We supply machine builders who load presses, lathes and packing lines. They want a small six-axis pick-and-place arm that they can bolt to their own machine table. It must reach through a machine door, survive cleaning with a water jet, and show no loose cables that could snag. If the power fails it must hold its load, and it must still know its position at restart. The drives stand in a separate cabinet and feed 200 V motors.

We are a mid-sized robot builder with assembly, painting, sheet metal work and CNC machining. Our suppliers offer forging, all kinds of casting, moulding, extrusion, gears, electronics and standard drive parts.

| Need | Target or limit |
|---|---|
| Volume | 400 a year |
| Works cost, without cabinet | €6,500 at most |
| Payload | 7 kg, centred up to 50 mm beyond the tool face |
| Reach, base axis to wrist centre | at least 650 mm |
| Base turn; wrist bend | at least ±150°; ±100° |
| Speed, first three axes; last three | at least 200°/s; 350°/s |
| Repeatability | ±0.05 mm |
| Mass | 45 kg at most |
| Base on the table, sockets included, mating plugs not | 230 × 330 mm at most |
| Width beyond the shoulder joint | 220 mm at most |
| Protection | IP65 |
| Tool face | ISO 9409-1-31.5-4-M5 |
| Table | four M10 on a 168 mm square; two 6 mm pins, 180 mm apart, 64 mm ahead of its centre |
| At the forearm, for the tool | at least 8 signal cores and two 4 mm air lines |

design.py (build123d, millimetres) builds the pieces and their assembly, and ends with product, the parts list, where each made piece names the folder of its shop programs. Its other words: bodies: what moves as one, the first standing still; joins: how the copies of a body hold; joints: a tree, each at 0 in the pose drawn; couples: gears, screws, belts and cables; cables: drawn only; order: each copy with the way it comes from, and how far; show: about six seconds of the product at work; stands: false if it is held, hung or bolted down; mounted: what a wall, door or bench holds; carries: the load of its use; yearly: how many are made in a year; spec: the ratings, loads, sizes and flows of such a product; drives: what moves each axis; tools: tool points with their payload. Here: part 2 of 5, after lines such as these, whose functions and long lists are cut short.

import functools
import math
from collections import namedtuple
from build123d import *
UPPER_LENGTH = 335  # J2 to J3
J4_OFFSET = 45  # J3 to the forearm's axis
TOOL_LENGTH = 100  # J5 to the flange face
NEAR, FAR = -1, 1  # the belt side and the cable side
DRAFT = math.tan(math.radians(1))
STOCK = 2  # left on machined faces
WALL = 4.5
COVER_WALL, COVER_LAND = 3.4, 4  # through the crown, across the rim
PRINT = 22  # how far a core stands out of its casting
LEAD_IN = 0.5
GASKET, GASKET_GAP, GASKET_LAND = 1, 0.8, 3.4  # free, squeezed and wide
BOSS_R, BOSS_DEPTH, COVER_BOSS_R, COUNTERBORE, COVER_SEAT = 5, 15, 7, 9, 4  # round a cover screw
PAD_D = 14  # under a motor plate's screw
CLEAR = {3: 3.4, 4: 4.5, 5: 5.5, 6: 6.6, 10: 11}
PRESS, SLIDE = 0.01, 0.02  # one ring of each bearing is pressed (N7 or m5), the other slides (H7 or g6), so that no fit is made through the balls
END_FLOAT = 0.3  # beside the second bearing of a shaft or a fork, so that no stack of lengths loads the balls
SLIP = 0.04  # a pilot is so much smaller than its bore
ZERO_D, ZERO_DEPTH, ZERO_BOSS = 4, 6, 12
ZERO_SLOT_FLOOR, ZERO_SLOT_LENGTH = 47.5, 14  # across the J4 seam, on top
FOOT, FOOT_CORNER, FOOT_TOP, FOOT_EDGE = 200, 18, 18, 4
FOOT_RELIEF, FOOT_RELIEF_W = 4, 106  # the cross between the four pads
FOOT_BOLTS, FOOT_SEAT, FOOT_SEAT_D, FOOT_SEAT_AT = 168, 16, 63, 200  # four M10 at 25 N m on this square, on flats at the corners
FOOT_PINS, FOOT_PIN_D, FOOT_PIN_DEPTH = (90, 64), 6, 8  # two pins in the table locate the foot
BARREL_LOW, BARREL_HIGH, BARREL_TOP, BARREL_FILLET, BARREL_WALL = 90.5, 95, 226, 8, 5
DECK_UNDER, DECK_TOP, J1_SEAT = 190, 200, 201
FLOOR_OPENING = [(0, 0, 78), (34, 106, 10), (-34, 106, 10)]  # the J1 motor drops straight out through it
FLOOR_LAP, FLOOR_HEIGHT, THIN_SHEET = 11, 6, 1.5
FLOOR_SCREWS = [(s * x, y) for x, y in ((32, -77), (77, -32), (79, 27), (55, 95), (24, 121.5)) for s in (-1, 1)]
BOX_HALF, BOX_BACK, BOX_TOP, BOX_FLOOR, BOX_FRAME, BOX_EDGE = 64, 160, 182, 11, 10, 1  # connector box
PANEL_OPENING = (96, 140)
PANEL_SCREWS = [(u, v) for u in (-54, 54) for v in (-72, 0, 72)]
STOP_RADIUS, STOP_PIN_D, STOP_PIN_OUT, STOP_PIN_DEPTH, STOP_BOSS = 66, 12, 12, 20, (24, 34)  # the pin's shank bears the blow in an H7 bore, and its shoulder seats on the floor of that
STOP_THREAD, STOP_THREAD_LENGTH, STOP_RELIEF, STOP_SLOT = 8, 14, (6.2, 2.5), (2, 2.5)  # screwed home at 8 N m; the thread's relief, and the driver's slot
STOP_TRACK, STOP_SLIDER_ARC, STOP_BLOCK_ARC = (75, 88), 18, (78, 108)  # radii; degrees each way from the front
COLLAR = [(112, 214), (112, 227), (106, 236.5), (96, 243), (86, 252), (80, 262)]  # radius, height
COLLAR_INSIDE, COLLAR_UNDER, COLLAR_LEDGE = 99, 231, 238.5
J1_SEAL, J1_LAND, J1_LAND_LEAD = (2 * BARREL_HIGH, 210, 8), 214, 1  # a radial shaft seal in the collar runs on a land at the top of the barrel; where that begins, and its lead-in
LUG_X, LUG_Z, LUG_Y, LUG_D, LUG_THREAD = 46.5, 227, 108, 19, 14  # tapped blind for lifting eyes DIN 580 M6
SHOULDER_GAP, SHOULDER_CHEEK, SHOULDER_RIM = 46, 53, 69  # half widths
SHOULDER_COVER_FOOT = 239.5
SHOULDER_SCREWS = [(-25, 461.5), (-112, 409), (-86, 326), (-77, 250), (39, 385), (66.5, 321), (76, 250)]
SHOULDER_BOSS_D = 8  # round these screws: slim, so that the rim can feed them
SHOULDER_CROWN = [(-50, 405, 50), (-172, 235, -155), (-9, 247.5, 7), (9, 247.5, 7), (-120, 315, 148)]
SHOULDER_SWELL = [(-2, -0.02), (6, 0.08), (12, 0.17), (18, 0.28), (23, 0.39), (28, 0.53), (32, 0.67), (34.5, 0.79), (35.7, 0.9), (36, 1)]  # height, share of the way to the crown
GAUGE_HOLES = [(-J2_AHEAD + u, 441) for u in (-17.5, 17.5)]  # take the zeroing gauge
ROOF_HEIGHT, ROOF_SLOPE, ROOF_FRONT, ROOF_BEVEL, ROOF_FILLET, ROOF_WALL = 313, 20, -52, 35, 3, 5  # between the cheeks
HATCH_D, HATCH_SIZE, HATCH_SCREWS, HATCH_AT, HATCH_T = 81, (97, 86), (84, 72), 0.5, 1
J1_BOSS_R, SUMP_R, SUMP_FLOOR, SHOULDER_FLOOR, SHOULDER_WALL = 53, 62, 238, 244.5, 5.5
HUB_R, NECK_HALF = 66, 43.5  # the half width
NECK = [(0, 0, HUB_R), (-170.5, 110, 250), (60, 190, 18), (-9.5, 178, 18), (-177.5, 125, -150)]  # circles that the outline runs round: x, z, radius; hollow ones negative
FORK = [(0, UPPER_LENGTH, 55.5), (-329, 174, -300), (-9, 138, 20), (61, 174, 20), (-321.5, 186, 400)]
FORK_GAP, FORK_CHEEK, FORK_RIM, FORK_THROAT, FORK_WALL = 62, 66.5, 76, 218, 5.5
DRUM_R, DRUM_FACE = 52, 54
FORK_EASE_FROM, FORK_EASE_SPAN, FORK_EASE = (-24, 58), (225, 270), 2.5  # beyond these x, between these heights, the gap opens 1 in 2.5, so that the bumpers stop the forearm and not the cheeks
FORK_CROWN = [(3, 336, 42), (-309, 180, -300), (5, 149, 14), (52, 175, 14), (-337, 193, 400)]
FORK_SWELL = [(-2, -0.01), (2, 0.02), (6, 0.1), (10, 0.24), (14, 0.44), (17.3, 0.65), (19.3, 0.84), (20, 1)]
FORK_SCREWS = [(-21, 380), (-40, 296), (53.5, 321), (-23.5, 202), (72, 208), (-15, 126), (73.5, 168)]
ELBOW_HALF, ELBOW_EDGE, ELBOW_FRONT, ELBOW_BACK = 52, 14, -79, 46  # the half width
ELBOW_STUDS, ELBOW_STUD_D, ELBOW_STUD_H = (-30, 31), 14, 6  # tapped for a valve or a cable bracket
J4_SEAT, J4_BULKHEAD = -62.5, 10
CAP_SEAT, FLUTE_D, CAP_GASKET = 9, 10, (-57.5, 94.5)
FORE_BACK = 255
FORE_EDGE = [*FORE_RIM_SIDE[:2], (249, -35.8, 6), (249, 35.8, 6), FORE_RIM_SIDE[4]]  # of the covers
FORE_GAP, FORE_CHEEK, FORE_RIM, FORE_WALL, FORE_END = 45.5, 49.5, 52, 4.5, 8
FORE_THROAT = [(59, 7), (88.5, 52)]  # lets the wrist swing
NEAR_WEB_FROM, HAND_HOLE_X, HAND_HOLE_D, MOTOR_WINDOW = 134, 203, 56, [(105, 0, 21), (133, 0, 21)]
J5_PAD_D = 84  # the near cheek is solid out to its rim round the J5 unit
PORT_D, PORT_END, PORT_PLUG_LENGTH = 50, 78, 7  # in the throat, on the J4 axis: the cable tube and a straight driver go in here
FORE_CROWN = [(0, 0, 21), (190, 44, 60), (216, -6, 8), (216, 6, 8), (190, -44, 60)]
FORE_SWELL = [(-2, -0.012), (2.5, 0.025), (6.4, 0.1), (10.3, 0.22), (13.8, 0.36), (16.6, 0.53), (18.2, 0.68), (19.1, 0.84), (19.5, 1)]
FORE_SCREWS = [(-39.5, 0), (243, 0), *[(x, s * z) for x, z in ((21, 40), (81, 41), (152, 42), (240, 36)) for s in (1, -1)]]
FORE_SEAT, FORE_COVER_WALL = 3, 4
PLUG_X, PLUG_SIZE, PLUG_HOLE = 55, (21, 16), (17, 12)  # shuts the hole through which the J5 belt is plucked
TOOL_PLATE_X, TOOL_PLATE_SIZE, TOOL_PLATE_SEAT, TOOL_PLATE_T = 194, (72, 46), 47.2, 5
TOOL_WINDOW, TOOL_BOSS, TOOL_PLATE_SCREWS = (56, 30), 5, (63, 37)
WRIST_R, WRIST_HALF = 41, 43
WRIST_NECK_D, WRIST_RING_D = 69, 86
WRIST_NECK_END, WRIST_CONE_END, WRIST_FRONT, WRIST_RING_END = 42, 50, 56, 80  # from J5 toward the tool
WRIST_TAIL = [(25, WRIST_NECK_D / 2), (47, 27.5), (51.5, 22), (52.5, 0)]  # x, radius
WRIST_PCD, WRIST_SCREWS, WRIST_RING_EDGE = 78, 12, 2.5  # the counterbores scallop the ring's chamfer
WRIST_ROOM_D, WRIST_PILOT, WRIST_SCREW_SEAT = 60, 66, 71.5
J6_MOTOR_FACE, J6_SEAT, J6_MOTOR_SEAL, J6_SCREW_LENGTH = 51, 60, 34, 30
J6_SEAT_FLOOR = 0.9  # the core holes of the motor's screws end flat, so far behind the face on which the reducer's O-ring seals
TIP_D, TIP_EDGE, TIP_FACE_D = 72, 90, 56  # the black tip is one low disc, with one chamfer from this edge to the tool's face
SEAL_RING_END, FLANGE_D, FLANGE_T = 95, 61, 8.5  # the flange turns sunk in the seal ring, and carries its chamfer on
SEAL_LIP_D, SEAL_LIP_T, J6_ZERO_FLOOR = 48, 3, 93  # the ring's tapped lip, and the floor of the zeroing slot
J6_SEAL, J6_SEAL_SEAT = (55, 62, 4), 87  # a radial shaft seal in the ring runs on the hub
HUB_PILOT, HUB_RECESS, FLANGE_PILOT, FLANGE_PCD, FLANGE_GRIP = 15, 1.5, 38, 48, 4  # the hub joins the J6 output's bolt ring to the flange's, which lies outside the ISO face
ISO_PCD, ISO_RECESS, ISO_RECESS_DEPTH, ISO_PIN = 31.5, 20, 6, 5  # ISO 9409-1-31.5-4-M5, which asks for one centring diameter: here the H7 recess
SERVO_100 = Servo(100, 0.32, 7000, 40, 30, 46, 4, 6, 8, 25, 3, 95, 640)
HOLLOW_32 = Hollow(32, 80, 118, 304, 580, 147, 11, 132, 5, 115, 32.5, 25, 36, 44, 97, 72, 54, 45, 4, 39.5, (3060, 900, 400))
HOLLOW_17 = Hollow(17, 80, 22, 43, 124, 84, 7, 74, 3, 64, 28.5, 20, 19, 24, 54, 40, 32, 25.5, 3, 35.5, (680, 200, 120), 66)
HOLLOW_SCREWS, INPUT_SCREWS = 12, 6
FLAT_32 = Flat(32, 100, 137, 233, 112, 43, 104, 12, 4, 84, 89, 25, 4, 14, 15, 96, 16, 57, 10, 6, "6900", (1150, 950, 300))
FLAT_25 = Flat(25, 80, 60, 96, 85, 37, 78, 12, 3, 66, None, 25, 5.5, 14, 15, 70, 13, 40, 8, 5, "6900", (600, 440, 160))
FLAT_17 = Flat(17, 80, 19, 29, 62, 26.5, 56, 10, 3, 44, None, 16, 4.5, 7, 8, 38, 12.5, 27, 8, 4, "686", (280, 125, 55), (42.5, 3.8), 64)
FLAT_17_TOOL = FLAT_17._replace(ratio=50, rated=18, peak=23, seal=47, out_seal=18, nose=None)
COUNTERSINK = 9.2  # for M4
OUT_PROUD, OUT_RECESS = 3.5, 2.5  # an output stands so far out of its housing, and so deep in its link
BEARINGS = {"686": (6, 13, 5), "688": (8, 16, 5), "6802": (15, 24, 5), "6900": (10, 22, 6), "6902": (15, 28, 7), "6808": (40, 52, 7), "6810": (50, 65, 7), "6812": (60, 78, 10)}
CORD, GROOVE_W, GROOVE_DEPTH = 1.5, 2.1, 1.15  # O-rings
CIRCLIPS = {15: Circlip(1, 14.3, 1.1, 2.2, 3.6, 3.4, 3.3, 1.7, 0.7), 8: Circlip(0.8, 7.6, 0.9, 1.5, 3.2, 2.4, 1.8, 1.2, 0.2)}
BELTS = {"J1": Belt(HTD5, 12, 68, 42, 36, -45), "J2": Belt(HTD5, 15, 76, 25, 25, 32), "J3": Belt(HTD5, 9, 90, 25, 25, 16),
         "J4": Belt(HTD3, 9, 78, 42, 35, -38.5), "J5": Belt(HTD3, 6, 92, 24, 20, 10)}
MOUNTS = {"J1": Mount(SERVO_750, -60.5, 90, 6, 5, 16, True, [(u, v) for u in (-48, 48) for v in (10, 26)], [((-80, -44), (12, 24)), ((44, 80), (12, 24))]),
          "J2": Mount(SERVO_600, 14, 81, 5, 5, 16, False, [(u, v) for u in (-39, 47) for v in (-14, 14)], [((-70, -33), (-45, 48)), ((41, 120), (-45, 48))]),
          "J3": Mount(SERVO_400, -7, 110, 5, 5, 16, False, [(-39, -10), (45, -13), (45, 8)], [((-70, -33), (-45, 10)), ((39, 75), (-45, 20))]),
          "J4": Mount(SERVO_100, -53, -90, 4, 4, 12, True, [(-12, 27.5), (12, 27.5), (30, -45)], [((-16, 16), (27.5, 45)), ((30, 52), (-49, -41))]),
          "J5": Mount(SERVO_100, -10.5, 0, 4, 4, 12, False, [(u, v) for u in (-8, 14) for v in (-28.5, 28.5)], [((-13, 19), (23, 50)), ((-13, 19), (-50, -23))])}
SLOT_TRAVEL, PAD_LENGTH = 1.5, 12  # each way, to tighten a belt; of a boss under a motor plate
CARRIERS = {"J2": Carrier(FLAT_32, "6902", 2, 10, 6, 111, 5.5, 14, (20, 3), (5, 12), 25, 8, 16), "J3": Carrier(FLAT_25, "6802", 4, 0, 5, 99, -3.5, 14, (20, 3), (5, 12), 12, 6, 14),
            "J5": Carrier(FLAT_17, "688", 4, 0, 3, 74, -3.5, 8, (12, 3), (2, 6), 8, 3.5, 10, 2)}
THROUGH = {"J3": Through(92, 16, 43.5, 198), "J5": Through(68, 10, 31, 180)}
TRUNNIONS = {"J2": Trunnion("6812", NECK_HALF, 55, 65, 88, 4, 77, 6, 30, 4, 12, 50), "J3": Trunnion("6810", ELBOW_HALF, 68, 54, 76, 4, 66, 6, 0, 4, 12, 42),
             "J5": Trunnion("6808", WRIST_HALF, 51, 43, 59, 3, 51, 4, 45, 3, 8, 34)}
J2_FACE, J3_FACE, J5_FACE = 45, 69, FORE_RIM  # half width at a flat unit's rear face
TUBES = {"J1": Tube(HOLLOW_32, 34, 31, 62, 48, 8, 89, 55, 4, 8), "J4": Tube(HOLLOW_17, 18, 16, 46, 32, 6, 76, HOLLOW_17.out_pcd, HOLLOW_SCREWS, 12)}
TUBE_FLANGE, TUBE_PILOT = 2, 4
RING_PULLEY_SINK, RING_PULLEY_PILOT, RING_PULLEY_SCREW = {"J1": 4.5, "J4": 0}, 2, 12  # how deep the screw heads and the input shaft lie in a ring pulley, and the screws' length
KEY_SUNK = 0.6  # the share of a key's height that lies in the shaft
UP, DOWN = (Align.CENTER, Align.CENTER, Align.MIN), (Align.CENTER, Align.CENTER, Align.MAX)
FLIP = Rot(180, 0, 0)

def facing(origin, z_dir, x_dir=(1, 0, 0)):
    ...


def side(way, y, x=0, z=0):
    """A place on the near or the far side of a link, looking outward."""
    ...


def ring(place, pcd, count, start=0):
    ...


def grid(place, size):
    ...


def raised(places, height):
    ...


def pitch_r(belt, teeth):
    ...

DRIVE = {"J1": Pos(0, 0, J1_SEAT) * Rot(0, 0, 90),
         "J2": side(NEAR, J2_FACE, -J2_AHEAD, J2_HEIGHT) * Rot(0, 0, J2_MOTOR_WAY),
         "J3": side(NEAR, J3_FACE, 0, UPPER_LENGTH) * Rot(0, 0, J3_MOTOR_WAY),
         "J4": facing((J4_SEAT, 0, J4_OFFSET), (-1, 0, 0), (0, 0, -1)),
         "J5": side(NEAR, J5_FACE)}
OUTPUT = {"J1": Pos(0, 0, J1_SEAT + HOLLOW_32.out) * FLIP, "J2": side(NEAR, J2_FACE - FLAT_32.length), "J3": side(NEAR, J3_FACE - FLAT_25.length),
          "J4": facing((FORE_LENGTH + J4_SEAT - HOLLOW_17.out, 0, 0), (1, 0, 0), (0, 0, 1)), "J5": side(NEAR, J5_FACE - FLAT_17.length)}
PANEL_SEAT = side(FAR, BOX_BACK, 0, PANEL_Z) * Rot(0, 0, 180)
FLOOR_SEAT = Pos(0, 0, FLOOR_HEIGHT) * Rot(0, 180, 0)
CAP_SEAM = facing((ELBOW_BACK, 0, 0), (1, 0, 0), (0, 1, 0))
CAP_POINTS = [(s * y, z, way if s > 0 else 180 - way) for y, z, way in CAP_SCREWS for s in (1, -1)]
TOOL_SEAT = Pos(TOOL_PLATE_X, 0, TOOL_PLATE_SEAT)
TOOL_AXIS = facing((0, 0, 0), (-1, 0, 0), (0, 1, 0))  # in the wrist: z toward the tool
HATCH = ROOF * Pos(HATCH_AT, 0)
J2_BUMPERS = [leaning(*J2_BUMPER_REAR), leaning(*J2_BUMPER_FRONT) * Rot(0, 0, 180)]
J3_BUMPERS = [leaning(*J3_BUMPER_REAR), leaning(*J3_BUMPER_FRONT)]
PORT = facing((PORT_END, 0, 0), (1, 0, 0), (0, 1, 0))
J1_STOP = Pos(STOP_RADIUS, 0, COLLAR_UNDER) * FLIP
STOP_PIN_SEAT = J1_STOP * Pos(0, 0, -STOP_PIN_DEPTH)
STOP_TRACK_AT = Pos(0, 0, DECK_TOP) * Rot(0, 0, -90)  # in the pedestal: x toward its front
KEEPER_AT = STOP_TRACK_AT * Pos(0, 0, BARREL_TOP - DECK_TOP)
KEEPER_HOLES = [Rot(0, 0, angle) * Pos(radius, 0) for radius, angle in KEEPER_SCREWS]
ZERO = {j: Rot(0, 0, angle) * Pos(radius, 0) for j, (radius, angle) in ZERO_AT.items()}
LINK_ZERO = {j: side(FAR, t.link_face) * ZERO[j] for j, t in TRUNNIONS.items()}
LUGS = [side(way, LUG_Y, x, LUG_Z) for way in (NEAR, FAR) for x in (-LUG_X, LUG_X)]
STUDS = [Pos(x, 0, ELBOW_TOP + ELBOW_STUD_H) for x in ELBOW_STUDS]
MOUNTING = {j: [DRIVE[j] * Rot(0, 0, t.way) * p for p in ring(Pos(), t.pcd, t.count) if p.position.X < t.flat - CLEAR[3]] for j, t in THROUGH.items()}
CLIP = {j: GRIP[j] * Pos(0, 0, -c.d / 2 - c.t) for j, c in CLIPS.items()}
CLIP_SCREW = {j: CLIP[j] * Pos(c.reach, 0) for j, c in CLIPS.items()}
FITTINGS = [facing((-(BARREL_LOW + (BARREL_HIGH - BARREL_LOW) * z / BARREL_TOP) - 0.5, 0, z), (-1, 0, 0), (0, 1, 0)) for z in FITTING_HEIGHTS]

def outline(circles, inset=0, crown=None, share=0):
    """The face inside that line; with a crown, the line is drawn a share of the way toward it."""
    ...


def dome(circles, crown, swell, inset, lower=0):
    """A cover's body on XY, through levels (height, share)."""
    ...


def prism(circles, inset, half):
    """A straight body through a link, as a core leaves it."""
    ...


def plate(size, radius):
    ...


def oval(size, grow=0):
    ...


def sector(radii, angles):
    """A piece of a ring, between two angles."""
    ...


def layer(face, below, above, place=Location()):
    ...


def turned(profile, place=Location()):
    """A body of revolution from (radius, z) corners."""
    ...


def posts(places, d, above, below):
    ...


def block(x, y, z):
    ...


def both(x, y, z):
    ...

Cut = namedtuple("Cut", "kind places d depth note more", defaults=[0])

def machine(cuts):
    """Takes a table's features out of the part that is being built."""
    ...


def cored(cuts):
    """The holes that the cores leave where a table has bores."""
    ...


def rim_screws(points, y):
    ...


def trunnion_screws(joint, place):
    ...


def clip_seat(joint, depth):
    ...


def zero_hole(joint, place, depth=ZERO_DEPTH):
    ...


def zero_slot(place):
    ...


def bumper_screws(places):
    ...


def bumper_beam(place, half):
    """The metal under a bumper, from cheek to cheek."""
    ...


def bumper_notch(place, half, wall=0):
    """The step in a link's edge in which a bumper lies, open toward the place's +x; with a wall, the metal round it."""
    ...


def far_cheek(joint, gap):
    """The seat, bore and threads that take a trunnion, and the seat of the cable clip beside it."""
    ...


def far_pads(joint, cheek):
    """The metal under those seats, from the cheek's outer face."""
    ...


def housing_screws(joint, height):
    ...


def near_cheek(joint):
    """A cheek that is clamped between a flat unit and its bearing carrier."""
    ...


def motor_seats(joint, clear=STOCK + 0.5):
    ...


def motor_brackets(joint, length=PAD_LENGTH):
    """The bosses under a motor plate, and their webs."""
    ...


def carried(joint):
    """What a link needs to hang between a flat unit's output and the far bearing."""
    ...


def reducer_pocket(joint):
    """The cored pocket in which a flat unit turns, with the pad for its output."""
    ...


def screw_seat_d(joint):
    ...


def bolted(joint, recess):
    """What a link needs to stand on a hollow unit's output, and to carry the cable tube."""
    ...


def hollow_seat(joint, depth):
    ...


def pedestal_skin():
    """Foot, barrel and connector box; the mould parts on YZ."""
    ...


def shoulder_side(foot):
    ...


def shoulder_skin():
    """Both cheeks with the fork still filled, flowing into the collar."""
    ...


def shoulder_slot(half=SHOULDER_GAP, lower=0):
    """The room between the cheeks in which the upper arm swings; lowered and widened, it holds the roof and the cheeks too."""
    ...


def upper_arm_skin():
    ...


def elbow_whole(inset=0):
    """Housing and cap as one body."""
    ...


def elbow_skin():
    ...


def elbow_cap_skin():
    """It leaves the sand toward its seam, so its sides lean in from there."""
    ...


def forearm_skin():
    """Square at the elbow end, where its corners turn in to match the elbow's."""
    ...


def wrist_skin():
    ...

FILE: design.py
# edge, inset: its outline on the rim; seat: the height of the screws' heads over the rim; wall: through the crown
Cover = namedtuple("Cover", "edge inset crown swell screws seat wall", defaults=[COVER_WALL])
COVERS = {"shoulder": Cover(shoulder_side(SHOULDER_COVER_FOOT - SHOULDER_RIM * DRAFT), SHOULDER_RIM * DRAFT, SHOULDER_CROWN, SHOULDER_SWELL, SHOULDER_SCREWS, COVER_SEAT),
          "upper arm": Cover(FORK, FORK_RIM * DRAFT, FORK_CROWN, FORK_SWELL, FORK_SCREWS, COVER_SEAT),
          "forearm": Cover(FORE_EDGE, FORE_RIM * DRAFT, FORE_CROWN, FORE_SWELL, FORE_SCREWS, FORE_SEAT, FORE_COVER_WALL)}


# ================================================================ castings
J1_RIB_SEAT = DRIVE["J1"] * Pos(0, 0, MOUNTS["J1"].face + MOUNTS["J1"].plate) * FLIP
PEDESTAL_CUTS = [
    Cut("pocket", [FLOOR_SEAT], outline(FLOOR_OPENING, -FLOOR_LAP - 1), 0, "floor plate seat", FLOOR_HEIGHT + 0.5),
    Cut("tap", [FLOOR_SEAT * Pos(*p) for p in FLOOR_SCREWS], 3, BOX_FLOOR - FLOOR_HEIGHT + 1.5, "floor plate screws"),
    Cut("drill", grid(FLIP, (FOOT_BOLTS, FOOT_BOLTS)), CLEAR[10], FOOT_TOP, "foot bolts"),
    Cut("drill", [FLIP * Pos(s * FOOT_PINS[0], FOOT_PINS[1]) for s in (-1, 1)], FOOT_PIN_D, FOOT_PIN_DEPTH, "locating pins, H7", 7),
    Cut("back", grid(Pos(0, 0, FOOT_SEAT), (FOOT_SEAT_AT, FOOT_SEAT_AT)), FOOT_SEAT_D, 0, "foot bolt seats", 4),
    Cut("sink", [DRIVE["J1"]], HOLLOW_32.od + 2, 0, "J1 reducer seat", STOCK + 0.5),
    *hollow_seat("J1", J1_SEAT - DECK_UNDER + 0.5),
    Cut("back", [J1_RIB_SEAT], 174, 0, "J1 motor plate seats", STOCK + 2),
    motor_seats("J1")[1],
    zero_hole("J1", Pos(0, 0, BARREL_TOP) * Rot(0, 0, 90) * ZERO["J1"]),
    Cut("tap", [KEEPER_AT * hole for hole in KEEPER_HOLES], 3, 8, "J1 stop keeper screws"),
    Cut("tap", [PANEL_SEAT * Pos(*p) for p in PANEL_SCREWS], 4, BOX_FRAME + 0.5, "panel screws"),
    Cut("tap", FITTINGS, 4, BARREL_WALL + 1.5, "earthing screws")]


@functools.cache
def pedestal_room():
    inside = lambda z: BARREL_LOW - BARREL_WALL + (BARREL_HIGH - BARREL_LOW) * z / BARREL_TOP
    top, seat = BARREL_TOP + PRINT, HOLLOW_32.od / 2
    with BuildPart() as room:
        add(turned([(0, BOX_FLOOR), (inside(0) - 2, BOX_FLOOR), (inside(0), BOX_FLOOR + 2), (inside(DECK_UNDER), DECK_UNDER - 4), (inside(DECK_UNDER) - 4, DECK_UNDER), (0, DECK_UNDER)]))
        add(layer(outline(FLOOR_OPENING), PRINT, BOX_FLOOR + 1))
        add(turned([(0, J1_SEAT + STOCK), (seat, J1_SEAT + STOCK), (seat + 1, DECK_TOP), (inside(DECK_TOP) - 1.3, DECK_TOP), (inside(DECK_TOP), DECK_TOP + 1.3), (inside(top), top), (0, top)]))
        height = BOX_TOP - BARREL_WALL - 1 - BOX_FLOOR
        add(layer(plate((2 * (BOX_HALF - BARREL_WALL), height), 6), BOX_BACK - 40, -BOX_FRAME, side(FAR, BOX_BACK, 0, BOX_FLOOR + height / 2)))
        add(layer(plate(PANEL_OPENING, 6), BOX_FRAME + 1, PRINT, PANEL_SEAT))
        add(motor_brackets("J1", DECK_UNDER + 2 - J1_RIB_SEAT.position.Z), mode=Mode.SUBTRACT)
        add([layer(sector((STOP_TRACK[0] + 1, BARREL_HIGH), sorted(s * a for a in STOP_BLOCK_ARC)), 1, BARREL_TOP + STOCK - DECK_TOP, STOP_TRACK_AT) for s in (-1, 1)], mode=Mode.SUBTRACT)
        add(cored(PEDESTAL_CUTS))
    return room.part


def foot_relief():
    """Leaves four pads to stand on."""
    w, z = FOOT_RELIEF_W / 2, (-PRINT - 5, FOOT_RELIEF)
    return [block((-w, w), (-200, 200), z), block((-200, 200), (-w, w), z)]


def make_pedestal():
    with BuildPart() as pedestal:
        add(pedestal_skin())
        add(foot_relief(), mode=Mode.SUBTRACT)
        add(pedestal_room(), mode=Mode.SUBTRACT)
        add([block((-200, 200), (-200, 200), (-9, 0)), block((-200, 200), (-200, 200), (BARREL_TOP, 300)), block((-99, 99), (BOX_BACK, 200), (0, 200))], mode=Mode.SUBTRACT)
        add(turned([(BARREL_HIGH, J1_LAND - 1), (BARREL_HIGH + 2 * STOCK, J1_LAND - 1), (BARREL_HIGH + 2 * STOCK, BARREL_TOP + 1), (BARREL_HIGH - J1_LAND_LEAD - 1, BARREL_TOP + 1),
                    (BARREL_HIGH, BARREL_TOP - J1_LAND_LEAD)]), mode=Mode.SUBTRACT)  # the J1 seal's land
        machine(PEDESTAL_CUTS)
    return pedestal.part


COLLAR_MOUTH = Pos(0, 0, COLLAR[0][1]) * FLIP
J1_SEAL_SEAT = Cut("seat", [COLLAR_MOUTH], J1_SEAL[1], J1_SEAL[2], "J1 seal bore", 2 * COLLAR_INSIDE)
SHOULDER_CUTS = [
    Cut("sink", [OUTPUT["J1"] * Pos(0, 0, OUT_RECESS)], 2 * J1_BOSS_R + 6, 0, "J1 output boss", STOCK + 0.5),
    *bolted("J1", OUT_RECESS),
    Cut("tap", ring(OUTPUT["J1"], TUBES["J1"].pcd, TUBES["J1"].count), 3, TUBES["J1"].wall + 0.5, "J1 cable tube screws"),
    Cut("seat", [J1_STOP], STOP_PIN_D, STOP_PIN_DEPTH, "J1 stop pin, H7"), Cut("tap", [STOP_PIN_SEAT], STOP_THREAD, STOP_BOSS[1] - STOP_PIN_DEPTH + 0.5, "J1 stop pin"),
    zero_hole("J1", Pos(0, 0, COLLAR_UNDER) * ZERO["J1"] * FLIP, COLLAR_LEDGE - COLLAR_UNDER + 1),
    Cut("tap", LUGS, 6, LUG_THREAD, "lifting eyes"),
    *near_cheek("J2"), *far_cheek("J2", SHOULDER_GAP), *motor_seats("J2"),
    Cut("tap", rim_screws(SHOULDER_SCREWS, SHOULDER_RIM), 4, 9, "cover screws"),
    Cut("tap", grid(HATCH, HATCH_SCREWS), 3, SHOULDER_WALL + 0.5, "hatch screws"),
    Cut("tap", bumper_screws(J2_BUMPERS), 4, 9, "J2 bumpers")]


@functools.cache
def shoulder_gap():
    """The slot with the step for the front bumper, less the plinth of the rear one and the pad on which the J2 reducer seats."""
    return shoulder_slot() + bumper_notch(J2_BUMPERS[1], SHOULDER_GAP - ROOF_FILLET - 1) - [*posts([DRIVE["J2"]], FLAT_32.od + 1, 3, STOCK), bumper_beam(J2_BUMPERS[0], SHOULDER_CHEEK)]


def collar_room():
    low, boss = COLLAR[0][1] - PRINT, J1_SEAT + HOLLOW_32.out - OUT_RECESS - STOCK
    mouth, shoulder = J1_SEAL[1] / 2 - STOCK, COLLAR[0][1] + J1_SEAL[2] - STOCK
    return turned([(0, low), (mouth, low), (mouth, shoulder - 2), (COLLAR_INSIDE, shoulder), (COLLAR_INSIDE, COLLAR_UNDER - 3), (COLLAR_INSIDE - 3, COLLAR_UNDER),
                   (J1_BOSS_R + 5, COLLAR_UNDER), (J1_BOSS_R, COLLAR_UNDER - 5), (J1_BOSS_R, boss), (0, boss)])


@functools.cache
def shoulder_room():
    well, c = J1_SEAT + HOLLOW_32.out + TUBES["J1"].wall + STOCK, CARRIERS["J2"]
    with BuildPart() as room:
        add(prism(shoulder_side(SHOULDER_FLOOR - SHOULDER_WALL), SHOULDER_WALL, SHOULDER_RIM + PRINT))
        add(turned([(0, well), (screw_seat_d("J1") / 2 + 1, well), (screw_seat_d("J1") / 2 + 5, SUMP_FLOOR), (SUMP_R - 6, SUMP_FLOOR), (SUMP_R, SHOULDER_FLOOR + 0.5), (0, SHOULDER_FLOOR + 0.5)]))
        add(shoulder_slot(SHOULDER_CHEEK, ROOF_WALL), mode=Mode.SUBTRACT)
        add(posts(rim_screws(SHOULDER_SCREWS, SHOULDER_RIM), SHOULDER_BOSS_D, STOCK, SHOULDER_RIM - SHOULDER_CHEEK + 1), mode=Mode.SUBTRACT)
        add([*posts([DRIVE["J2"]], c.d, c.cheek + STOCK, -3), *far_pads("J2", SHOULDER_CHEEK), *motor_brackets("J2"), *posts([J1_STOP], STOP_BOSS[0], 0, STOP_BOSS[1])], mode=Mode.SUBTRACT)
        add([bumper_beam(place, SHOULDER_CHEEK - 1) for place in J2_BUMPERS], mode=Mode.SUBTRACT)
        add([*cored(SHOULDER_CUTS), *posts([Pos(0, 0, ROOF_HEIGHT)], HATCH_D, 18, 24)])
    return room.part


def make_shoulder():
    with BuildPart() as shoulder:
        add(shoulder_skin())
        for room in (shoulder_gap(), collar_room(), shoulder_room()):
            add(room, mode=Mode.SUBTRACT)
        add([*both((-200, 200), (SHOULDER_RIM, 99), (COLLAR_LEDGE, 600)), block((-200, 200), (-200, 200), (0, COLLAR[0][1]))], mode=Mode.SUBTRACT)
        machine([J1_SEAL_SEAT, *SHOULDER_CUTS])
    return shoulder.part


def carrier_flange(joint, grow=0):
    """The round of a carrier's flange with its flat."""
    r, flat, corner = CARRIERS[joint].d / 2, THROUGH[joint].flat, 6
    y = math.sqrt((r - corner) ** 2 - (flat - corner) ** 2)
    with BuildSketch() as flange:
        Circle(r + grow)
        with Locations((flat + grow, 0)):
            Rectangle(20, 4 * y, align=(Align.MIN, Align.CENTER), mode=Mode.SUBTRACT)
        fillet(vertices().group_by(Axis.X)[-1], corner + grow)
    return flange.face().rotate(Axis.Z, THROUGH[joint].way)


UPPER_ARM_CUTS = [
    *carried("J2"),
    Cut("pocket", [DRIVE["J3"]], carrier_flange("J3", 0.6), 0, "J3 carrier seat", FORK_RIM - J3_FACE + 0.5),
    Cut("seat", [DRIVE["J3"]], FLAT_25.od, J3_FACE - DRUM_FACE + 0.5, "J3 reducer bore", FLAT_25.od - 2 * STOCK),
    Cut("tap", MOUNTING["J3"], 3, 8, "J3 carrier screws"),
    *far_cheek("J3", FORK_GAP), *motor_seats("J3"),
    Cut("tap", rim_screws(FORK_SCREWS, FORK_RIM), 4, 9, "cover screws"),
    Cut("tap", bumper_screws(J3_BUMPERS), 4, 8, "J3 bumpers")]


def fork_slot(half=FORK_GAP, lower=0):
    with BuildPart() as slot:
        with BuildSketch(Plane.YZ):
            with Locations((0, FORK_THROAT - lower)):
                Rectangle(2 * half, 220, align=(Align.CENTER, Align.MIN))
            fillet(vertices().group_by(Axis.Y)[0], 6 + lower)
        extrude(amount=130, both=True)
    return slot.part


def fork_ease(half=FORK_GAP, wall=0):
    """The relief in both cheeks; widened and lengthened, the metal behind it, so that the wall keeps its thickness."""
    (front, rear), (low, high), far = FORK_EASE_FROM, FORK_EASE_SPAN, 30
    edge = [(front - far, half + far / FORK_EASE), (front, half - 0.1), (rear, half - 0.1), (rear + far, half + far / FORK_EASE)]
    with BuildPart() as ease:
        with BuildSketch(Plane.XY.offset(low - wall)):
            Polygon(*[(x, -y) for x, y in edge], *edge[::-1], align=None)
        extrude(amount=high - low + 2 * wall)
    return ease.part


@functools.cache
def upper_arm_gap():
    """The slot, less the drums that close the gap to the elbow."""
    near, far = (side(way, DRUM_FACE, 0, UPPER_LENGTH) for way in (NEAR, FAR))
    high = FORK_GAP - DRUM_FACE + 3
    return fork_slot() + [*[bumper_notch(place, FORK_GAP) for place in J3_BUMPERS], fork_ease()] - [*posts([near], 2 * DRUM_R, high, 0), turned([(DRUM_R - WALL, 0), (DRUM_R, 0), (DRUM_R, high), (DRUM_R - WALL, high)], far)]


@functools.cache
def upper_arm_room():
    t, c = TRUNNIONS["J2"], CARRIERS["J2"]
    _, bearing, width = BEARINGS[t.bearing]
    with BuildPart() as room:
        add([prism(NECK, 6, NECK_HALF - 5), prism(FORK, FORK_WALL, FORK_RIM + PRINT)])
        add([fork_slot(FORK_CHEEK, FORK_WALL - 0.5), fork_ease(FORK_CHEEK, WALL), *[bumper_notch(place, FORK_CHEEK, WALL) for place in J3_BUMPERS]], mode=Mode.SUBTRACT)
        add([*[bumper_beam(place, FORK_GAP - 2) for place in J3_BUMPERS], *posts([LINK_ZERO["J2"]], ZERO_BOSS, 0, ZERO_DEPTH + 4)], mode=Mode.SUBTRACT)
        add([*posts([OUTPUT["J2"]], 2 * HUB_R - 2, FLAT_32.length, c.floor + STOCK), *posts([side(FAR, t.link_face)], bearing + 12, 0, width + 2.5)], mode=Mode.SUBTRACT)
        add([*posts([DRIVE["J3"]], 2 * DRUM_R, STOCK, 6), *far_pads("J3", FORK_CHEEK), *motor_brackets("J3")], mode=Mode.SUBTRACT)
        add(posts(rim_screws(FORK_SCREWS, FORK_RIM), 2 * BOSS_R, STOCK, BOSS_DEPTH), mode=Mode.SUBTRACT)
        add(cored(UPPER_ARM_CUTS))
    return room.part


def make_upper_arm():
    with BuildPart() as arm:
        add(upper_arm_skin())
        for room in (upper_arm_gap(), reducer_pocket("J2"), upper_arm_room()):
            add(room, mode=Mode.SUBTRACT)
        add(both((-200, 200), (FORK_RIM, 99), (0, 600)), mode=Mode.SUBTRACT)
        machine(UPPER_ARM_CUTS)
    return arm.part


J4_MOUTH = DRIVE["J4"] * Pos(0, 0, J4_SEAT - ELBOW_FRONT)
CAP_PLACES = [CAP_SEAM * Pos(y, z) * Rot(0, 0, way) for y, z, way in CAP_POINTS]
ELBOW_CUTS = [
    *carried("J3"),
    Cut("seat", [J4_MOUTH], HOLLOW_17.od + 4, J4_SEAT - ELBOW_FRONT, "J4 reducer recess"),
    *hollow_seat("J4", HOLLOW_17.depth + 2), *motor_seats("J4", 25),
    Cut("tap", CAP_PLACES, 4, 9, "cap screws"), *clip_seat("J4", 9),
    zero_slot(Pos(ELBOW_FRONT, 0, J4_OFFSET + ZERO_SLOT_FLOOR)),
    Cut("sink", STUDS, ELBOW_STUD_D + 2, 0, "bracket bosses", STOCK + 0.5),
    Cut("tap", STUDS, 5, 9, "bracket threads")]


@functools.cache
def elbow_room():
    t, c = TRUNNIONS["J3"], CARRIERS["J3"]
    _, bearing, width = BEARINGS[t.bearing]
    with BuildPart() as room:
        add(elbow_whole(WALL) & block((J4_SEAT + J4_BULKHEAD, ELBOW_BACK + PRINT), (-99, 99), (-99, 120)))
        add([*posts([OUTPUT["J3"]], FLAT_25.od + 11, FLAT_25.length, c.floor + STOCK), *posts([side(FAR, t.link_face)], bearing + 10, 0, width + 3)], mode=Mode.SUBTRACT)
        add([*motor_brackets("J4", PAD_LENGTH + 1), *posts(STUDS, ELBOW_STUD_D, 0, 16), *posts([LINK_ZERO["J3"]], ZERO_BOSS, 0, ZERO_DEPTH + 4)], mode=Mode.SUBTRACT)
        add([*posts([CLIP_SCREW["J4"]], PAD_D, STOCK, PAD_LENGTH + 1), CLIP_SCREW["J4"] * block((0, 14), (-5, 5), (-PAD_LENGTH, -2))], mode=Mode.SUBTRACT)
        add([layer(outline([(0, 0, BOSS_R), (8, 0, BOSS_R + 2)]), BOSS_DEPTH, STOCK, place) for place in CAP_PLACES], mode=Mode.SUBTRACT)
        add(cored(ELBOW_CUTS))
        add(posts([DRIVE["J4"] * Pos(0, 0, STOCK)], HOLLOW_17.od, J4_SEAT - ELBOW_FRONT + PRINT - STOCK, 0))
    return room.part


def make_elbow():
    with BuildPart() as elbow:
        add(elbow_skin())
        for room in (reducer_pocket("J3"), elbow_room()):
            add(room, mode=Mode.SUBTRACT)
        add([block(x, (-99, 99), (-99, 120)) for x in ((-99, ELBOW_FRONT), (ELBOW_BACK, 99))], mode=Mode.SUBTRACT)
        machine(ELBOW_CUTS)
    return elbow.part


CAP_SEATS = raised(CAP_PLACES, GASKET_GAP + CAP_SEAT)

CAP_CUTS = [Cut("pocket", CAP_SEATS, outline([(0, 0, FLUTE_D / 2), (12, 0, FLUTE_D / 2)]), 0, "screw flutes", 44), Cut("drill", CAP_SEATS, CLEAR[4], CAP_SEAT + 0.5, "cap screws")]


@functools.cache
def elbow_cap_room():
    with BuildPart() as room:
        add(elbow_whole(WALL) & block((ELBOW_BACK - PRINT, 120), (-99, 99), (-99, 120)))
        add([layer(outline([(0, 0, FLUTE_D / 2 + 3.5), (12, 0, FLUTE_D / 2 + 3.5)]), STOCK - GASKET_GAP, 60, place) for place in CAP_PLACES], mode=Mode.SUBTRACT)
    return room.part


def make_elbow_cap():
    with BuildPart() as cap:
        add(elbow_cap_skin())
        add(elbow_cap_room(), mode=Mode.SUBTRACT)
        add(block((0, ELBOW_BACK + GASKET_GAP), (-99, 99), (-99, 120)), mode=Mode.SUBTRACT)
        machine(CAP_CUTS)
    return cap.part


J4_RECESS = FORE_BACK - OUTPUT["J4"].position.X
FOREARM_CUTS = [
    *bolted("J4", J4_RECESS), *far_cheek("J5", FORE_GAP), *motor_seats("J5"), *clip_seat("forearm", 8.5),
    Cut("sink", [DRIVE["J5"]], J5_PAD_D + 4, 0, "J5 carrier seat", STOCK + 0.5),
    Cut("seat", [DRIVE["J5"]], FLAT_17.od, J5_FACE - FORE_GAP + 0.5, "J5 reducer bore", FLAT_17.od - 2 * STOCK),
    Cut("tap", MOUNTING["J5"], 3, J5_FACE - FORE_GAP + 0.5, "J5 carrier screws"),
    Cut("tap", rim_screws(FORE_SCREWS, FORE_RIM), 4, 7.5, "cover screws"),
    Cut("pocket", [TOOL_SEAT], plate([size + 1 for size in TOOL_PLATE_SIZE], 4.5), 0, "tool plate seat", 3),
    Cut("pocket", [TOOL_SEAT], plate(TOOL_WINDOW, 6), 9.5, "window for the tool lines", 0.5),
    Cut("tap", grid(TOOL_SEAT, TOOL_PLATE_SCREWS), 3, 6, "tool plate screws"),
    zero_slot(Pos(FORE_BACK, 0, ZERO_SLOT_FLOOR))]


def forearm_slot(half=FORE_GAP, back=0):
    (nose, low), (lip, high) = FORE_THROAT
    with BuildPart() as slot:
        with BuildSketch(Plane.XZ):
            Polygon((-80, -80), (lip + back, -80), (lip + back, -high), (nose + back, -low), (nose + back, low), (lip + back, high), (lip + back, 80), (-80, 80), align=None)
            fillet([v for v in vertices() if abs(v.X - nose - back) < 0.1], 20 - back)
        extrude(amount=half, both=True)
    return slot.part


def forearm_webs():
    """Each has a hand hole; the J5 motor goes in ahead of the near one, and its encoder stands out through the far one."""
    web = lambda way, start: block((start, FORE_BACK), (way * FORE_GAP, way * FORE_CHEEK), (-FORE_RIM, FORE_RIM)) - posts([side(FAR, 0, HAND_HOLE_X)], HAND_HOLE_D, FORE_RIM, FORE_RIM)
    return [web(NEAR, NEAR_WEB_FROM), web(FAR, FORE_THROAT[0][0]) - prism(MOTOR_WINDOW, 0, FORE_RIM)]


@functools.cache
def forearm_room():
    t = TUBES["J4"]
    with BuildPart() as room:
        add(prism(FORE_EDGE, FORE_WALL, FORE_RIM + PRINT))
        add([forearm_slot(FORE_CHEEK, FORE_WALL + 0.5), *forearm_webs(), *posts([PORT], PORT_D + 2 * FORE_WALL, 0, PORT_END - FORE_THROAT[0][0])], mode=Mode.SUBTRACT)
        add(posts([PORT], PORT_D, 1, PORT_END - FORE_THROAT[0][0] + 1))
        add([*posts([DRIVE["J5"]], J5_PAD_D, STOCK, J5_FACE - FORE_CHEEK + 1), *far_pads("J5", FORE_CHEEK), *motor_brackets("J5")], mode=Mode.SUBTRACT)
        add(posts([CLIP_SCREW["forearm"]], PAD_D, STOCK, FORE_GAP + CLIP["forearm"].position.Y + 1), mode=Mode.SUBTRACT)
        add(posts(rim_screws(FORE_SCREWS, FORE_RIM), 2 * BOSS_R, STOCK, BOSS_DEPTH - 3), mode=Mode.SUBTRACT)
        add(both((FORE_SCREWS[1][0], FORE_BACK), (FORE_RIM - BOSS_DEPTH + 3, FORE_RIM + STOCK), (-3, 3)), mode=Mode.SUBTRACT)
        add(block((FORE_BACK - FORE_END, FORE_BACK), (-FORE_CHEEK + 1, FORE_CHEEK - 1), (-FORE_RIM, FORE_RIM)), mode=Mode.SUBTRACT)
        add([*posts([OUTPUT["J4"]], t.flange + 16, 0, t.wall + STOCK), layer(plate(TOOL_PLATE_SIZE, 4), 9, 0, TOOL_SEAT)], mode=Mode.SUBTRACT)
        add(cored(FOREARM_CUTS))
    return room.part


def make_forearm():
    with BuildPart() as forearm:
        add(forearm_skin())
        for room in (forearm_slot(), forearm_room()):
            add(room, mode=Mode.SUBTRACT)
        add([*both((-99, 300), (FORE_RIM, 99), (-99, 99)), block((FORE_BACK, 300), (-99, 99), (-99, 99))], mode=Mode.SUBTRACT)
        machine(FOREARM_CUTS)
    return forearm.part


WRIST_FACE = TOOL_AXIS * Pos(0, 0, WRIST_FRONT)
WRIST_CUTS = [*carried("J5"), Cut("seat", [WRIST_FACE], WRIST_PILOT, WRIST_FRONT - J6_MOTOR_FACE + 0.5, "pilot of the wrist ring"), Cut("tap", ring(WRIST_FACE, WRIST_PCD, WRIST_SCREWS), 3, 5.5, "wrist ring screws")]


@functools.cache
def wrist_room():
    r, floor = WRIST_ROOM_D / 2, J5_FACE - FLAT_17.length - CARRIERS["J5"].floor
    with BuildPart() as room:
        add(turned([(0, WRIST_FRONT + PRINT), (r, WRIST_FRONT + PRINT), (r, -WRIST_TAIL[0][0]), *[(radius - WALL + 0.5, 2 - x) for x, radius in WRIST_TAIL[1:2]], (WRIST_TAIL[2][1] - 3, WALL - WRIST_TAIL[2][0]), (0, WALL - WRIST_TAIL[2][0])], TOOL_AXIS))
        add(posts([side(FAR, 0)], 2 * (WRIST_R - WALL), WRIST_HALF - 10, floor))
        add(block((-WRIST_FRONT + 8, 99), (-99, -floor), (-99, 99)), mode=Mode.SUBTRACT)
        add(cored(WRIST_CUTS))
    return room.part


def make_wrist():
    with BuildPart() as wrist:
        add(wrist_skin())
        for room in (reducer_pocket("J5"), wrist_room()):
            add(room, mode=Mode.SUBTRACT)
        add(block((-99, -WRIST_FRONT), (-99, 99), (-99, 99)), mode=Mode.SUBTRACT)
        machine(WRIST_CUTS)
    return wrist.part


# ================================================================ covers, on XY with the rim down
def cover_places(link, way):
    return [Pos(x, -way * y, COVERS[link].seat) for x, y in COVERS[link].screws]


def cover_cuts(link, way):
    cover, seats = COVERS[link], cover_places(link, way)
    top = cover.swell[-1][0]
    cuts = [Cut("sink", seats, COUNTERBORE, 0, "counterbores", top - cover.seat), Cut("drill", seats, CLEAR[4], cover.seat + 0.5, "screw holes")]
    if link == "shoulder":
        gauge = [Pos(x, -way * y, top - 0.6) for x, y in GAUGE_HOLES]
        cuts += [Cut("sink", gauge, 10, 0, "gauge seats", 1.5), Cut("tap", gauge, 4, 6, "gauge threads")]
    if link == "forearm":
        cuts += [Cut("pocket", [Pos(PLUG_X, 0, top)], oval(PLUG_HOLE), cover.wall + 1, "belt inspection hole", 0.5)]
    return cuts


def handed(shape, way):
    return shape.mirror(Plane.XZ) if way == FAR else shape


@functools.cache
def cover_skin(link, way):
    cover = COVERS[link]
    return handed(dome(cover.edge, cover.crown, cover.swell, cover.inset), way)


@functools.cache
def cover_room(link, way):
    cover = COVERS[link]
    top = cover.swell[-1][0]
    with BuildPart() as room:
        add(dome(cover.edge, cover.crown, cover.swell, cover.inset + COVER_LAND, cover.wall))
        with Locations(*[(x, y, -2 * STOCK - 2) for x, y in cover.screws]):
            Cone(COVER_BOSS_R - 0.3, COVER_BOSS_R + 1, top + 8, align=UP, mode=Mode.SUBTRACT)
        if link == "shoulder":
            with Locations(*[(x, y, top - 12) for x, y in GAUGE_HOLES]):
                Cone(BOSS_R, BOSS_R + 0.6, 12, align=UP, mode=Mode.SUBTRACT)
    return handed(room.part, way)


def make_cover(link, way=NEAR):
    with BuildPart() as cover:
        add(cover_skin(link, way))
        add(cover_room(link, way), mode=Mode.SUBTRACT)
        add(block((-200, 300), (-500, 500), (-9, 0)), mode=Mode.SUBTRACT)
        machine(cover_cuts(link, way))
    return cover.part


# ================================================================ turned pieces
# Each is a profile of (radius, z) corners, which its lathe program follows, and a table of what the mill adds.
def broken(corners, size=LEAD_IN):
    """A profile in which the corners that carry a third figure are chamfered."""
    out = []
    for k, corner in enumerate(corners):
        p = Vector(*corner[:2])
        ends = [p + (Vector(*corners[i % len(corners)][:2]) - p).normalized() * size * corner[2] for i in (k - 1, k + 1)] if len(corner) > 2 else [p]
        out += [(round(e.X, 3), round(e.Y, 3)) for e in ends]
    return out


def lathed(profile, cuts=()):
    with BuildPart() as piece:
        with BuildSketch(Plane.XZ):
            Polygon(*profile, align=None)
        revolve(axis=Axis.Z)
        machine(cuts)
    return piece.part


def o_ring_height(joint):
    return (CARRIERS[joint].cheek - CARRIERS[joint].pilot) / 2


def carrier_profile(joint):
    c = CARRIERS[joint]
    _, outside, width = BEARINGS[c.bearing]
    pilot, seat, top, groove = (c.unit.cavity - SLIP) / 2, (outside + SLIDE) / 2, c.cheek + c.flange, o_ring_height(joint)
    root, low, high = c.unit.cavity / 2 - GROOVE_DEPTH, groove - GROOVE_W / 2, groove + GROOVE_W / 2
    boss = [(seat + 3, top), (seat + 3, top + c.boss, 1)] if c.boss else []
    return broken([(seat, -c.pilot, 1), (pilot, -c.pilot, 1), (pilot, low), (root, low), (root, high), (pilot, high), (pilot, c.cheek), (c.d / 2, c.cheek), (c.d / 2, top, 1), *boss,
                   (c.seal[0] / 2, top + c.boss, 0.6), (c.seal[0] / 2, c.bearing_z + width + END_FLOAT), (seat, c.bearing_z + width + END_FLOAT)])


def carrier_screws(joint):
    c = CARRIERS[joint]
    return housing_screws(joint, c.cheek + c.flange) + raised(MOUNTING.get(joint, []), c.flange)


def carrier_cuts(joint):
    c, local = CARRIERS[joint], DRIVE[joint].inverse()
    return [Cut("drill", [local * place for place in carrier_screws(joint)], CLEAR[c.unit.screw], c.flange + 0.1, "screw holes")]


def make_carrier(joint):
    """Holds the rear bearing of an input shaft and, outside it, the lip seal that shuts the reducer's grease in."""
    with BuildPart() as carrier:
        add(lathed(carrier_profile(joint), carrier_cuts(joint)))
        if joint in THROUGH:
            add(layer(carrier_flange(joint), 10, 10), mode=Mode.INTERSECT)
    return carrier.part


def pulley_width(belt):
    return belt.width + 1 + 2 * belt.tooth.flange


def key_heights(joint):
    """Where an input shaft's two keys lie: the shaft's diameter there, and the middle of the key."""
    c = CARRIERS[joint]
    return [(c.unit.shaft, -c.unit.recess - c.unit.wave / 2), (c.pulley_bore, BELTS[joint].middle)]


def tight(bore):
    """Under 10 mm, a pressed ring's seat is a thousandth of its diameter tighter."""
    return bore + min(PRESS, bore / 1000)


def shaft_profile(joint, stock=0):
    """The wave generator sits between the collar and a circlip. stock: left on the four seats that are ground."""
    c, belt = CARRIERS[joint], BELTS[joint]
    unit, (nose, _, nose_w), (journal, _, width) = c.unit, BEARINGS[c.unit.nose], BEARINGS[c.bearing]
    step, wave, seat, end = nose_w - unit.length, (unit.shaft + PRESS) / 2 + stock, (c.pulley_bore - SLIDE) / 2 + stock, belt.middle + pulley_width(belt) / 2
    nose, journal, collar, past = (nose - SLIDE) / 2 + stock, tight(journal) / 2 + stock, unit.shaft / 2 + 1.25, c.bearing_z + width
    clip, land, under = CIRCLIPS[unit.shaft], (unit.shaft - SLIP) / 2, -unit.recess - unit.wave
    relief = [(nose + 1.2 - stock, step), (nose + 1.2 - stock, step + 1), (land, step + 1, 1)] if wave > nose + 2 else [(land, step, 0.6)]
    groove = [(land, under - clip.slot), (clip.groove / 2, under - clip.slot), (clip.groove / 2, under), (wave, under)]
    lead = [(journal, past, 0.6), (seat, past)] if journal > seat + 0.4 else [(journal, past), (seat, past + 0.2)]
    return broken([(0, 0.5 - unit.length), (nose, 0.5 - unit.length, 1), (nose, step), *relief, *groove, (wave, -unit.recess), (collar, -unit.recess), (collar, c.bearing_z), (journal, c.bearing_z), *lead, (seat, end, 0.6), (0, end)])


def shaft_cuts(joint):
    width, length = CARRIERS[joint].key
    return [Cut("pocket", [facing((d / 2, 0, z), (1, 0, 0), (0, 0, 1))], oval((length, width)), KEY_SUNK * width, "keyway DIN 6885", 0.5) for d, z in key_heights(joint)]


def make_input_shaft(joint):
    return lathed(shaft_profile(joint), shaft_cuts(joint))


def trunnion_profile(joint):
    t = TRUNNIONS[joint]
    bore, _, width = BEARINGS[t.bearing]
    pilot, journal, shoulder = (t.pilot - SLIP) / 2, (bore - SLIDE) / 2, t.link_face - t.seat
    return broken([(t.bore / 2, shoulder - width, 2), (journal, shoulder - width, 1), (journal, shoulder + END_FLOAT), (pilot, shoulder + END_FLOAT, 0.6), (pilot, 0), (t.d / 2, 0), (t.d / 2, t.t, 1), (t.bore / 2, t.t, 3)])


def trunnion_cuts(joint):
    t = TRUNNIONS[joint]
    return [Cut("drill", trunnion_screws(joint, Pos(0, 0, t.t)), CLEAR[t.screw], t.t + 0.1, "screw holes")]


def make_trunnion(joint):
    """Carries the far bearing; the cables cross the joint inside it."""
    return lathed(trunnion_profile(joint), trunnion_cuts(joint))


def tube_profile(joint):
    t = TUBES[joint]
    end, pilot = TUBE_FLANGE - t.length, (t.pilot - 2 * SLIP) / 2
    return broken([(t.bore / 2, end, 0.4 * (t.d - t.bore)), (t.d / 2, end, 0.6), (t.d / 2, -TUBE_PILOT), (pilot, -TUBE_PILOT, 1), (pilot, 0), (t.flange / 2, 0), (t.flange / 2, TUBE_FLANGE), (t.bore / 2, TUBE_FLANGE, 3)])


def tube_cuts(joint):
    t = TUBES[joint]
    return [Cut("drill", ring(Pos(0, 0, TUBE_FLANGE), t.pcd, t.count), CLEAR[3], TUBE_FLANGE + 0.1, "screw holes")]


def make_cable_tube(joint):
    """Keeps the cables off a hollow unit's spinning input shaft."""
    return lathed(tube_profile(joint), tube_cuts(joint))


def tip_r(belt, teeth):
    return pitch_r(belt, teeth) - belt.tooth.land


def groove_r(belt, teeth):
    """The radius on which the grooves' centres lie."""
    return tip_r(belt, teeth) - belt.tooth.depth + belt.tooth.groove / 2


def toothed(belt, teeth):
    """The circles that a pulley's outline runs round: each round groove flares through its flanks and two tip radii."""
    t, flank = belt.tooth, math.radians(belt.tooth.flank)
    middle, corner, apart = groove_r(belt, teeth), tip_r(belt, teeth) - t.tip, t.groove / 2 + t.tip
    mouth = math.asin((apart - middle * math.sin(flank)) / corner) + flank
    return [(r * math.cos(math.tau * k / teeth + angle), r * math.sin(math.tau * k / teeth + angle), size) for k in range(teeth) for r, angle, size in ((corner, -mouth, t.tip), (middle, 0, -t.groove / 2), (corner, mouth, t.tip))]


def ring_pulley_levels(joint):
    """Its top, the face that meets the input shaft, the seat of its screws, and its underside."""
    belt, unit = BELTS[joint], TUBES[joint].unit
    half = belt.width / 2 + 0.5
    return RING_PULLEY_PILOT - unit.in_end, -unit.in_end, belt.middle - half + RING_PULLEY_SINK[joint], belt.middle - half


def ring_pulley_profile(joint):
    belt, unit = BELTS[joint], TUBES[joint].unit
    (top, face, seat, under), r = ring_pulley_levels(joint), tip_r(belt, belt.driven) + LEAD_IN
    sunk = [(unit.bore / 2, seat), (unit.in_pcd / 2 + unit.in_screw, seat), (unit.in_pcd / 2 + unit.in_screw, under)] if seat > under else [(unit.bore / 2, under)]
    return broken([*sunk, (r, under), (r, top), (unit.in_d / 2, top, 0.6), (unit.in_d / 2, face), (unit.bore / 2, face)])


def ring_pulley_cuts(joint):
    unit, (_, face, seat, _) = TUBES[joint].unit, ring_pulley_levels(joint)
    return [Cut("drill", ring(Pos(0, 0, face), unit.in_pcd, INPUT_SCREWS), CLEAR[unit.in_screw], face - seat + 0.1, "screw holes")]


def make_ring_pulley(joint):
    """Screwed to the end of a hollow input shaft."""
    with BuildPart() as pulley:
        add(lathed(ring_pulley_profile(joint), ring_pulley_cuts(joint)))
        add(layer(outline(toothed(BELTS[joint], BELTS[joint].driven)), 60, 0), mode=Mode.INTERSECT)
    return pulley.part


J6_OUTPUT = J6_SEAT + FLAT_17_TOOL.length
J6_CLAMP = J6_OUTPUT - OUT_PROUD
HUB_D, HUB_FACE = J6_SEAL[0], TOOL_LENGTH - FLANGE_T
FLANGE_SCREW_SEAT = HUB_FACE + FLANGE_GRIP
SEAL_LIP, SEAL_BORE_R = J6_CLAMP + SEAL_LIP_T, J6_SEAL[1] / 2
TIP_SLOPE = (TIP_D - TIP_FACE_D) / 2 / (TOOL_LENGTH - TIP_EDGE)
J6_SCREW_SEAT = SEAL_LIP - J6_SCREW_LENGTH
WRIST_RING_PROFILE = broken([(SERVO_100.pilot / 2, J6_MOTOR_FACE, 1), ((WRIST_PILOT - SLIP) / 2, J6_MOTOR_FACE, 1), ((WRIST_PILOT - SLIP) / 2, WRIST_FRONT), (WRIST_RING_D / 2, WRIST_FRONT, 1),
                             (WRIST_RING_D / 2, WRIST_RING_END, WRIST_RING_EDGE / LEAD_IN), (FLAT_17_TOOL.od / 2, WRIST_RING_END, 1), (FLAT_17_TOOL.od / 2, J6_SEAT), (SERVO_100.pilot / 2, J6_SEAT)])
WRIST_RING_SCREWS = ring(Pos(0, 0, WRIST_SCREW_SEAT), WRIST_PCD, WRIST_SCREWS)
J6_HOUSING_SCREWS = ring(Pos(0, 0, J6_SCREW_SEAT) * FLIP, FLAT_17_TOOL.pcd, FLAT_17_TOOL.count, 180 / FLAT_17_TOOL.count)  # from behind, through the housing into the seal ring
WRIST_RING_CUTS = [Cut("sink", WRIST_RING_SCREWS, 6, 0, "counterbores", WRIST_RING_END - WRIST_SCREW_SEAT + 0.5), Cut("drill", WRIST_RING_SCREWS, CLEAR[3], WRIST_SCREW_SEAT - WRIST_FRONT + 0.1, "screw holes"),
                   Cut("sink", J6_HOUSING_SCREWS, 6, 0, "counterbores", J6_SCREW_SEAT - J6_MOTOR_FACE + 0.5), Cut("drill", J6_HOUSING_SCREWS, CLEAR[3], J6_SEAT - J6_SCREW_SEAT + 0.1, "J6 reducer screws"),
                   Cut("tap", ring(Pos(0, 0, J6_MOTOR_FACE) * FLIP, SERVO_100.pcd, 4, 45), 4, 7, "J6 motor screws", J6_SEAT - J6_SEAT_FLOOR - J6_MOTOR_FACE),
                   Cut("pocket", [Pos(0, 0, J6_MOTOR_FACE) * FLIP], (Circle((J6_MOTOR_SEAL + CORD + GROOVE_W) / 2) - Circle((J6_MOTOR_SEAL + CORD - GROOVE_W) / 2)).face(), GROOVE_DEPTH, "groove for the O-ring", 0.5)]
SEAL_RING_PROFILE = broken([(FLAT_17_TOOL.od / 2, WRIST_RING_END + 0.2, 1), (TIP_D / 2, WRIST_RING_END + 0.2), (TIP_D / 2, TIP_EDGE), (TIP_D / 2 - TIP_SLOPE * (SEAL_RING_END - TIP_EDGE), SEAL_RING_END),
                            (SEAL_BORE_R, SEAL_RING_END, 0.8), (SEAL_BORE_R, J6_SEAL_SEAT), (SEAL_BORE_R - 0.7, J6_SEAL_SEAT), (SEAL_BORE_R - 0.7, SEAL_LIP), (SEAL_LIP_D / 2, SEAL_LIP), (SEAL_LIP_D / 2, J6_CLAMP), (FLAT_17_TOOL.od / 2, J6_CLAMP)])
SEAL_RING_CUTS = [Cut("tap", raised(J6_HOUSING_SCREWS, J6_SCREW_SEAT - J6_CLAMP), 3, SEAL_LIP_T + 0.1, "J6 reducer screws"),
                  Cut("pocket", [Pos(SEAL_BORE_R + ZERO_D / 2, 0, SEAL_RING_END)], oval((3 * ZERO_D, ZERO_D)), SEAL_RING_END - J6_ZERO_FLOOR, "J6 zeroing slot", 0.5)]
HUB_PROFILE = broken([(0, J6_OUTPUT - OUT_RECESS), ((HUB_PILOT - SLIP / 2) / 2, J6_OUTPUT - OUT_RECESS, 0.6), ((HUB_PILOT - SLIP / 2) / 2, J6_OUTPUT), (HUB_D / 2, J6_OUTPUT, 1.2), (HUB_D / 2, HUB_FACE, 1),
                      (FLANGE_PILOT / 2, HUB_FACE, 0.6), (FLANGE_PILOT / 2, HUB_FACE - HUB_RECESS), (0, HUB_FACE - HUB_RECESS)])
HUB_SCREWS = ring(Pos(0, 0, HUB_FACE - HUB_RECESS), FLAT_17_TOOL.out_pcd, FLAT_17_TOOL.out_count)
FLANGE_SCREWS = ring(Pos(0, 0, FLANGE_SCREW_SEAT), FLANGE_PCD, 6, 30)
HUB_CUTS = [Cut("cone", HUB_SCREWS, COUNTERSINK, 0, "countersinks"), Cut("drill", HUB_SCREWS, CLEAR[FLAT_17_TOOL.out_screw], HUB_FACE - HUB_RECESS - J6_OUTPUT + 0.1, "J6 output screws"),
            Cut("tap", raised(FLANGE_SCREWS, HUB_FACE - FLANGE_SCREW_SEAT), 3, HUB_FACE - J6_OUTPUT + 0.1, "flange screws")]
FLANGE_PROFILE = broken([(0, HUB_FACE - HUB_RECESS + 0.1), ((FLANGE_PILOT - SLIP / 2) / 2, HUB_FACE - HUB_RECESS + 0.1, 0.6), ((FLANGE_PILOT - SLIP / 2) / 2, HUB_FACE),
                         (FLANGE_D / 2, HUB_FACE, 0.6), (FLANGE_D / 2, TOOL_LENGTH - (FLANGE_D - TIP_FACE_D) / 2 / TIP_SLOPE), (TIP_FACE_D / 2, TOOL_LENGTH, 0.6),
                         (ISO_RECESS / 2, TOOL_LENGTH, 1), (ISO_RECESS / 2, TOOL_LENGTH - ISO_RECESS_DEPTH), (0, TOOL_LENGTH - ISO_RECESS_DEPTH)])
FLANGE_CUTS = [Cut("sink", FLANGE_SCREWS, 6, 0, "counterbores", FLANGE_T - FLANGE_GRIP + 0.5), Cut("drill", FLANGE_SCREWS, CLEAR[3], FLANGE_SCREW_SEAT - HUB_FACE + 0.1, "screw holes"),
               Cut("tap", ring(Pos(0, 0, TOOL_LENGTH), ISO_PCD, 4, 45), 5, FLANGE_T + HUB_RECESS, "tool screws, ISO 9409-1"), Cut("drill", [Pos(0, ISO_PCD / 2, TOOL_LENGTH)], ISO_PIN, 6, "tool pin, H7", 7),
               Cut("cone", ring(Pos(0, 0, TOOL_LENGTH), FLANGE_PCD, 6, 30), 6.6, 0, "break the counterbores' edges"),
               Cut("cone", [*ring(Pos(0, 0, TOOL_LENGTH), ISO_PCD, 4, 45), Pos(0, ISO_PCD / 2, TOOL_LENGTH)], 5.6, 0, "lead-ins for the tool's screws and pin"),
               Cut("pocket", [Pos(0, 0, TOOL_LENGTH) * ZERO["J6"] * Pos(ZERO_D / 2, 0)], oval((2 * ZERO_D, ZERO_D)), TOOL_LENGTH - J6_ZERO_FLOOR, "J6 zeroing notch", 0.5)]


def make_wrist_ring():
    """Carries the J6 motor behind and the J6 reducer in front."""
    return lathed(WRIST_RING_PROFILE, WRIST_RING_CUTS)


def make_seal_ring():
    """Clamps the J6 reducer to the wrist ring, and holds the shaft seal round the hub."""
    return lathed(SEAL_RING_PROFILE, SEAL_RING_CUTS)


def make_j6_hub():
    """Screwed to the J6 output, under the tool flange."""
    return lathed(HUB_PROFILE, HUB_CUTS)


def make_tool_flange():
    """ISO 9409-1-31.5-4-M5."""
    return lathed(FLANGE_PROFILE, FLANGE_CUTS)


STOP_PIN_TIP, STOP_PIN_R = STOP_PIN_DEPTH + STOP_PIN_OUT, (STOP_PIN_D - SLIDE) / 2
STOP_PIN_PROFILE = broken([(0, -STOP_THREAD_LENGTH), (STOP_THREAD / 2, -STOP_THREAD_LENGTH, 1.8), (STOP_THREAD / 2, -STOP_RELIEF[1]), (STOP_RELIEF[0] / 2, -STOP_RELIEF[1]), (STOP_RELIEF[0] / 2, 0),
                           (STOP_PIN_R, 0, 0.6), (STOP_PIN_R, STOP_PIN_TIP, 1), (0, STOP_PIN_TIP)])
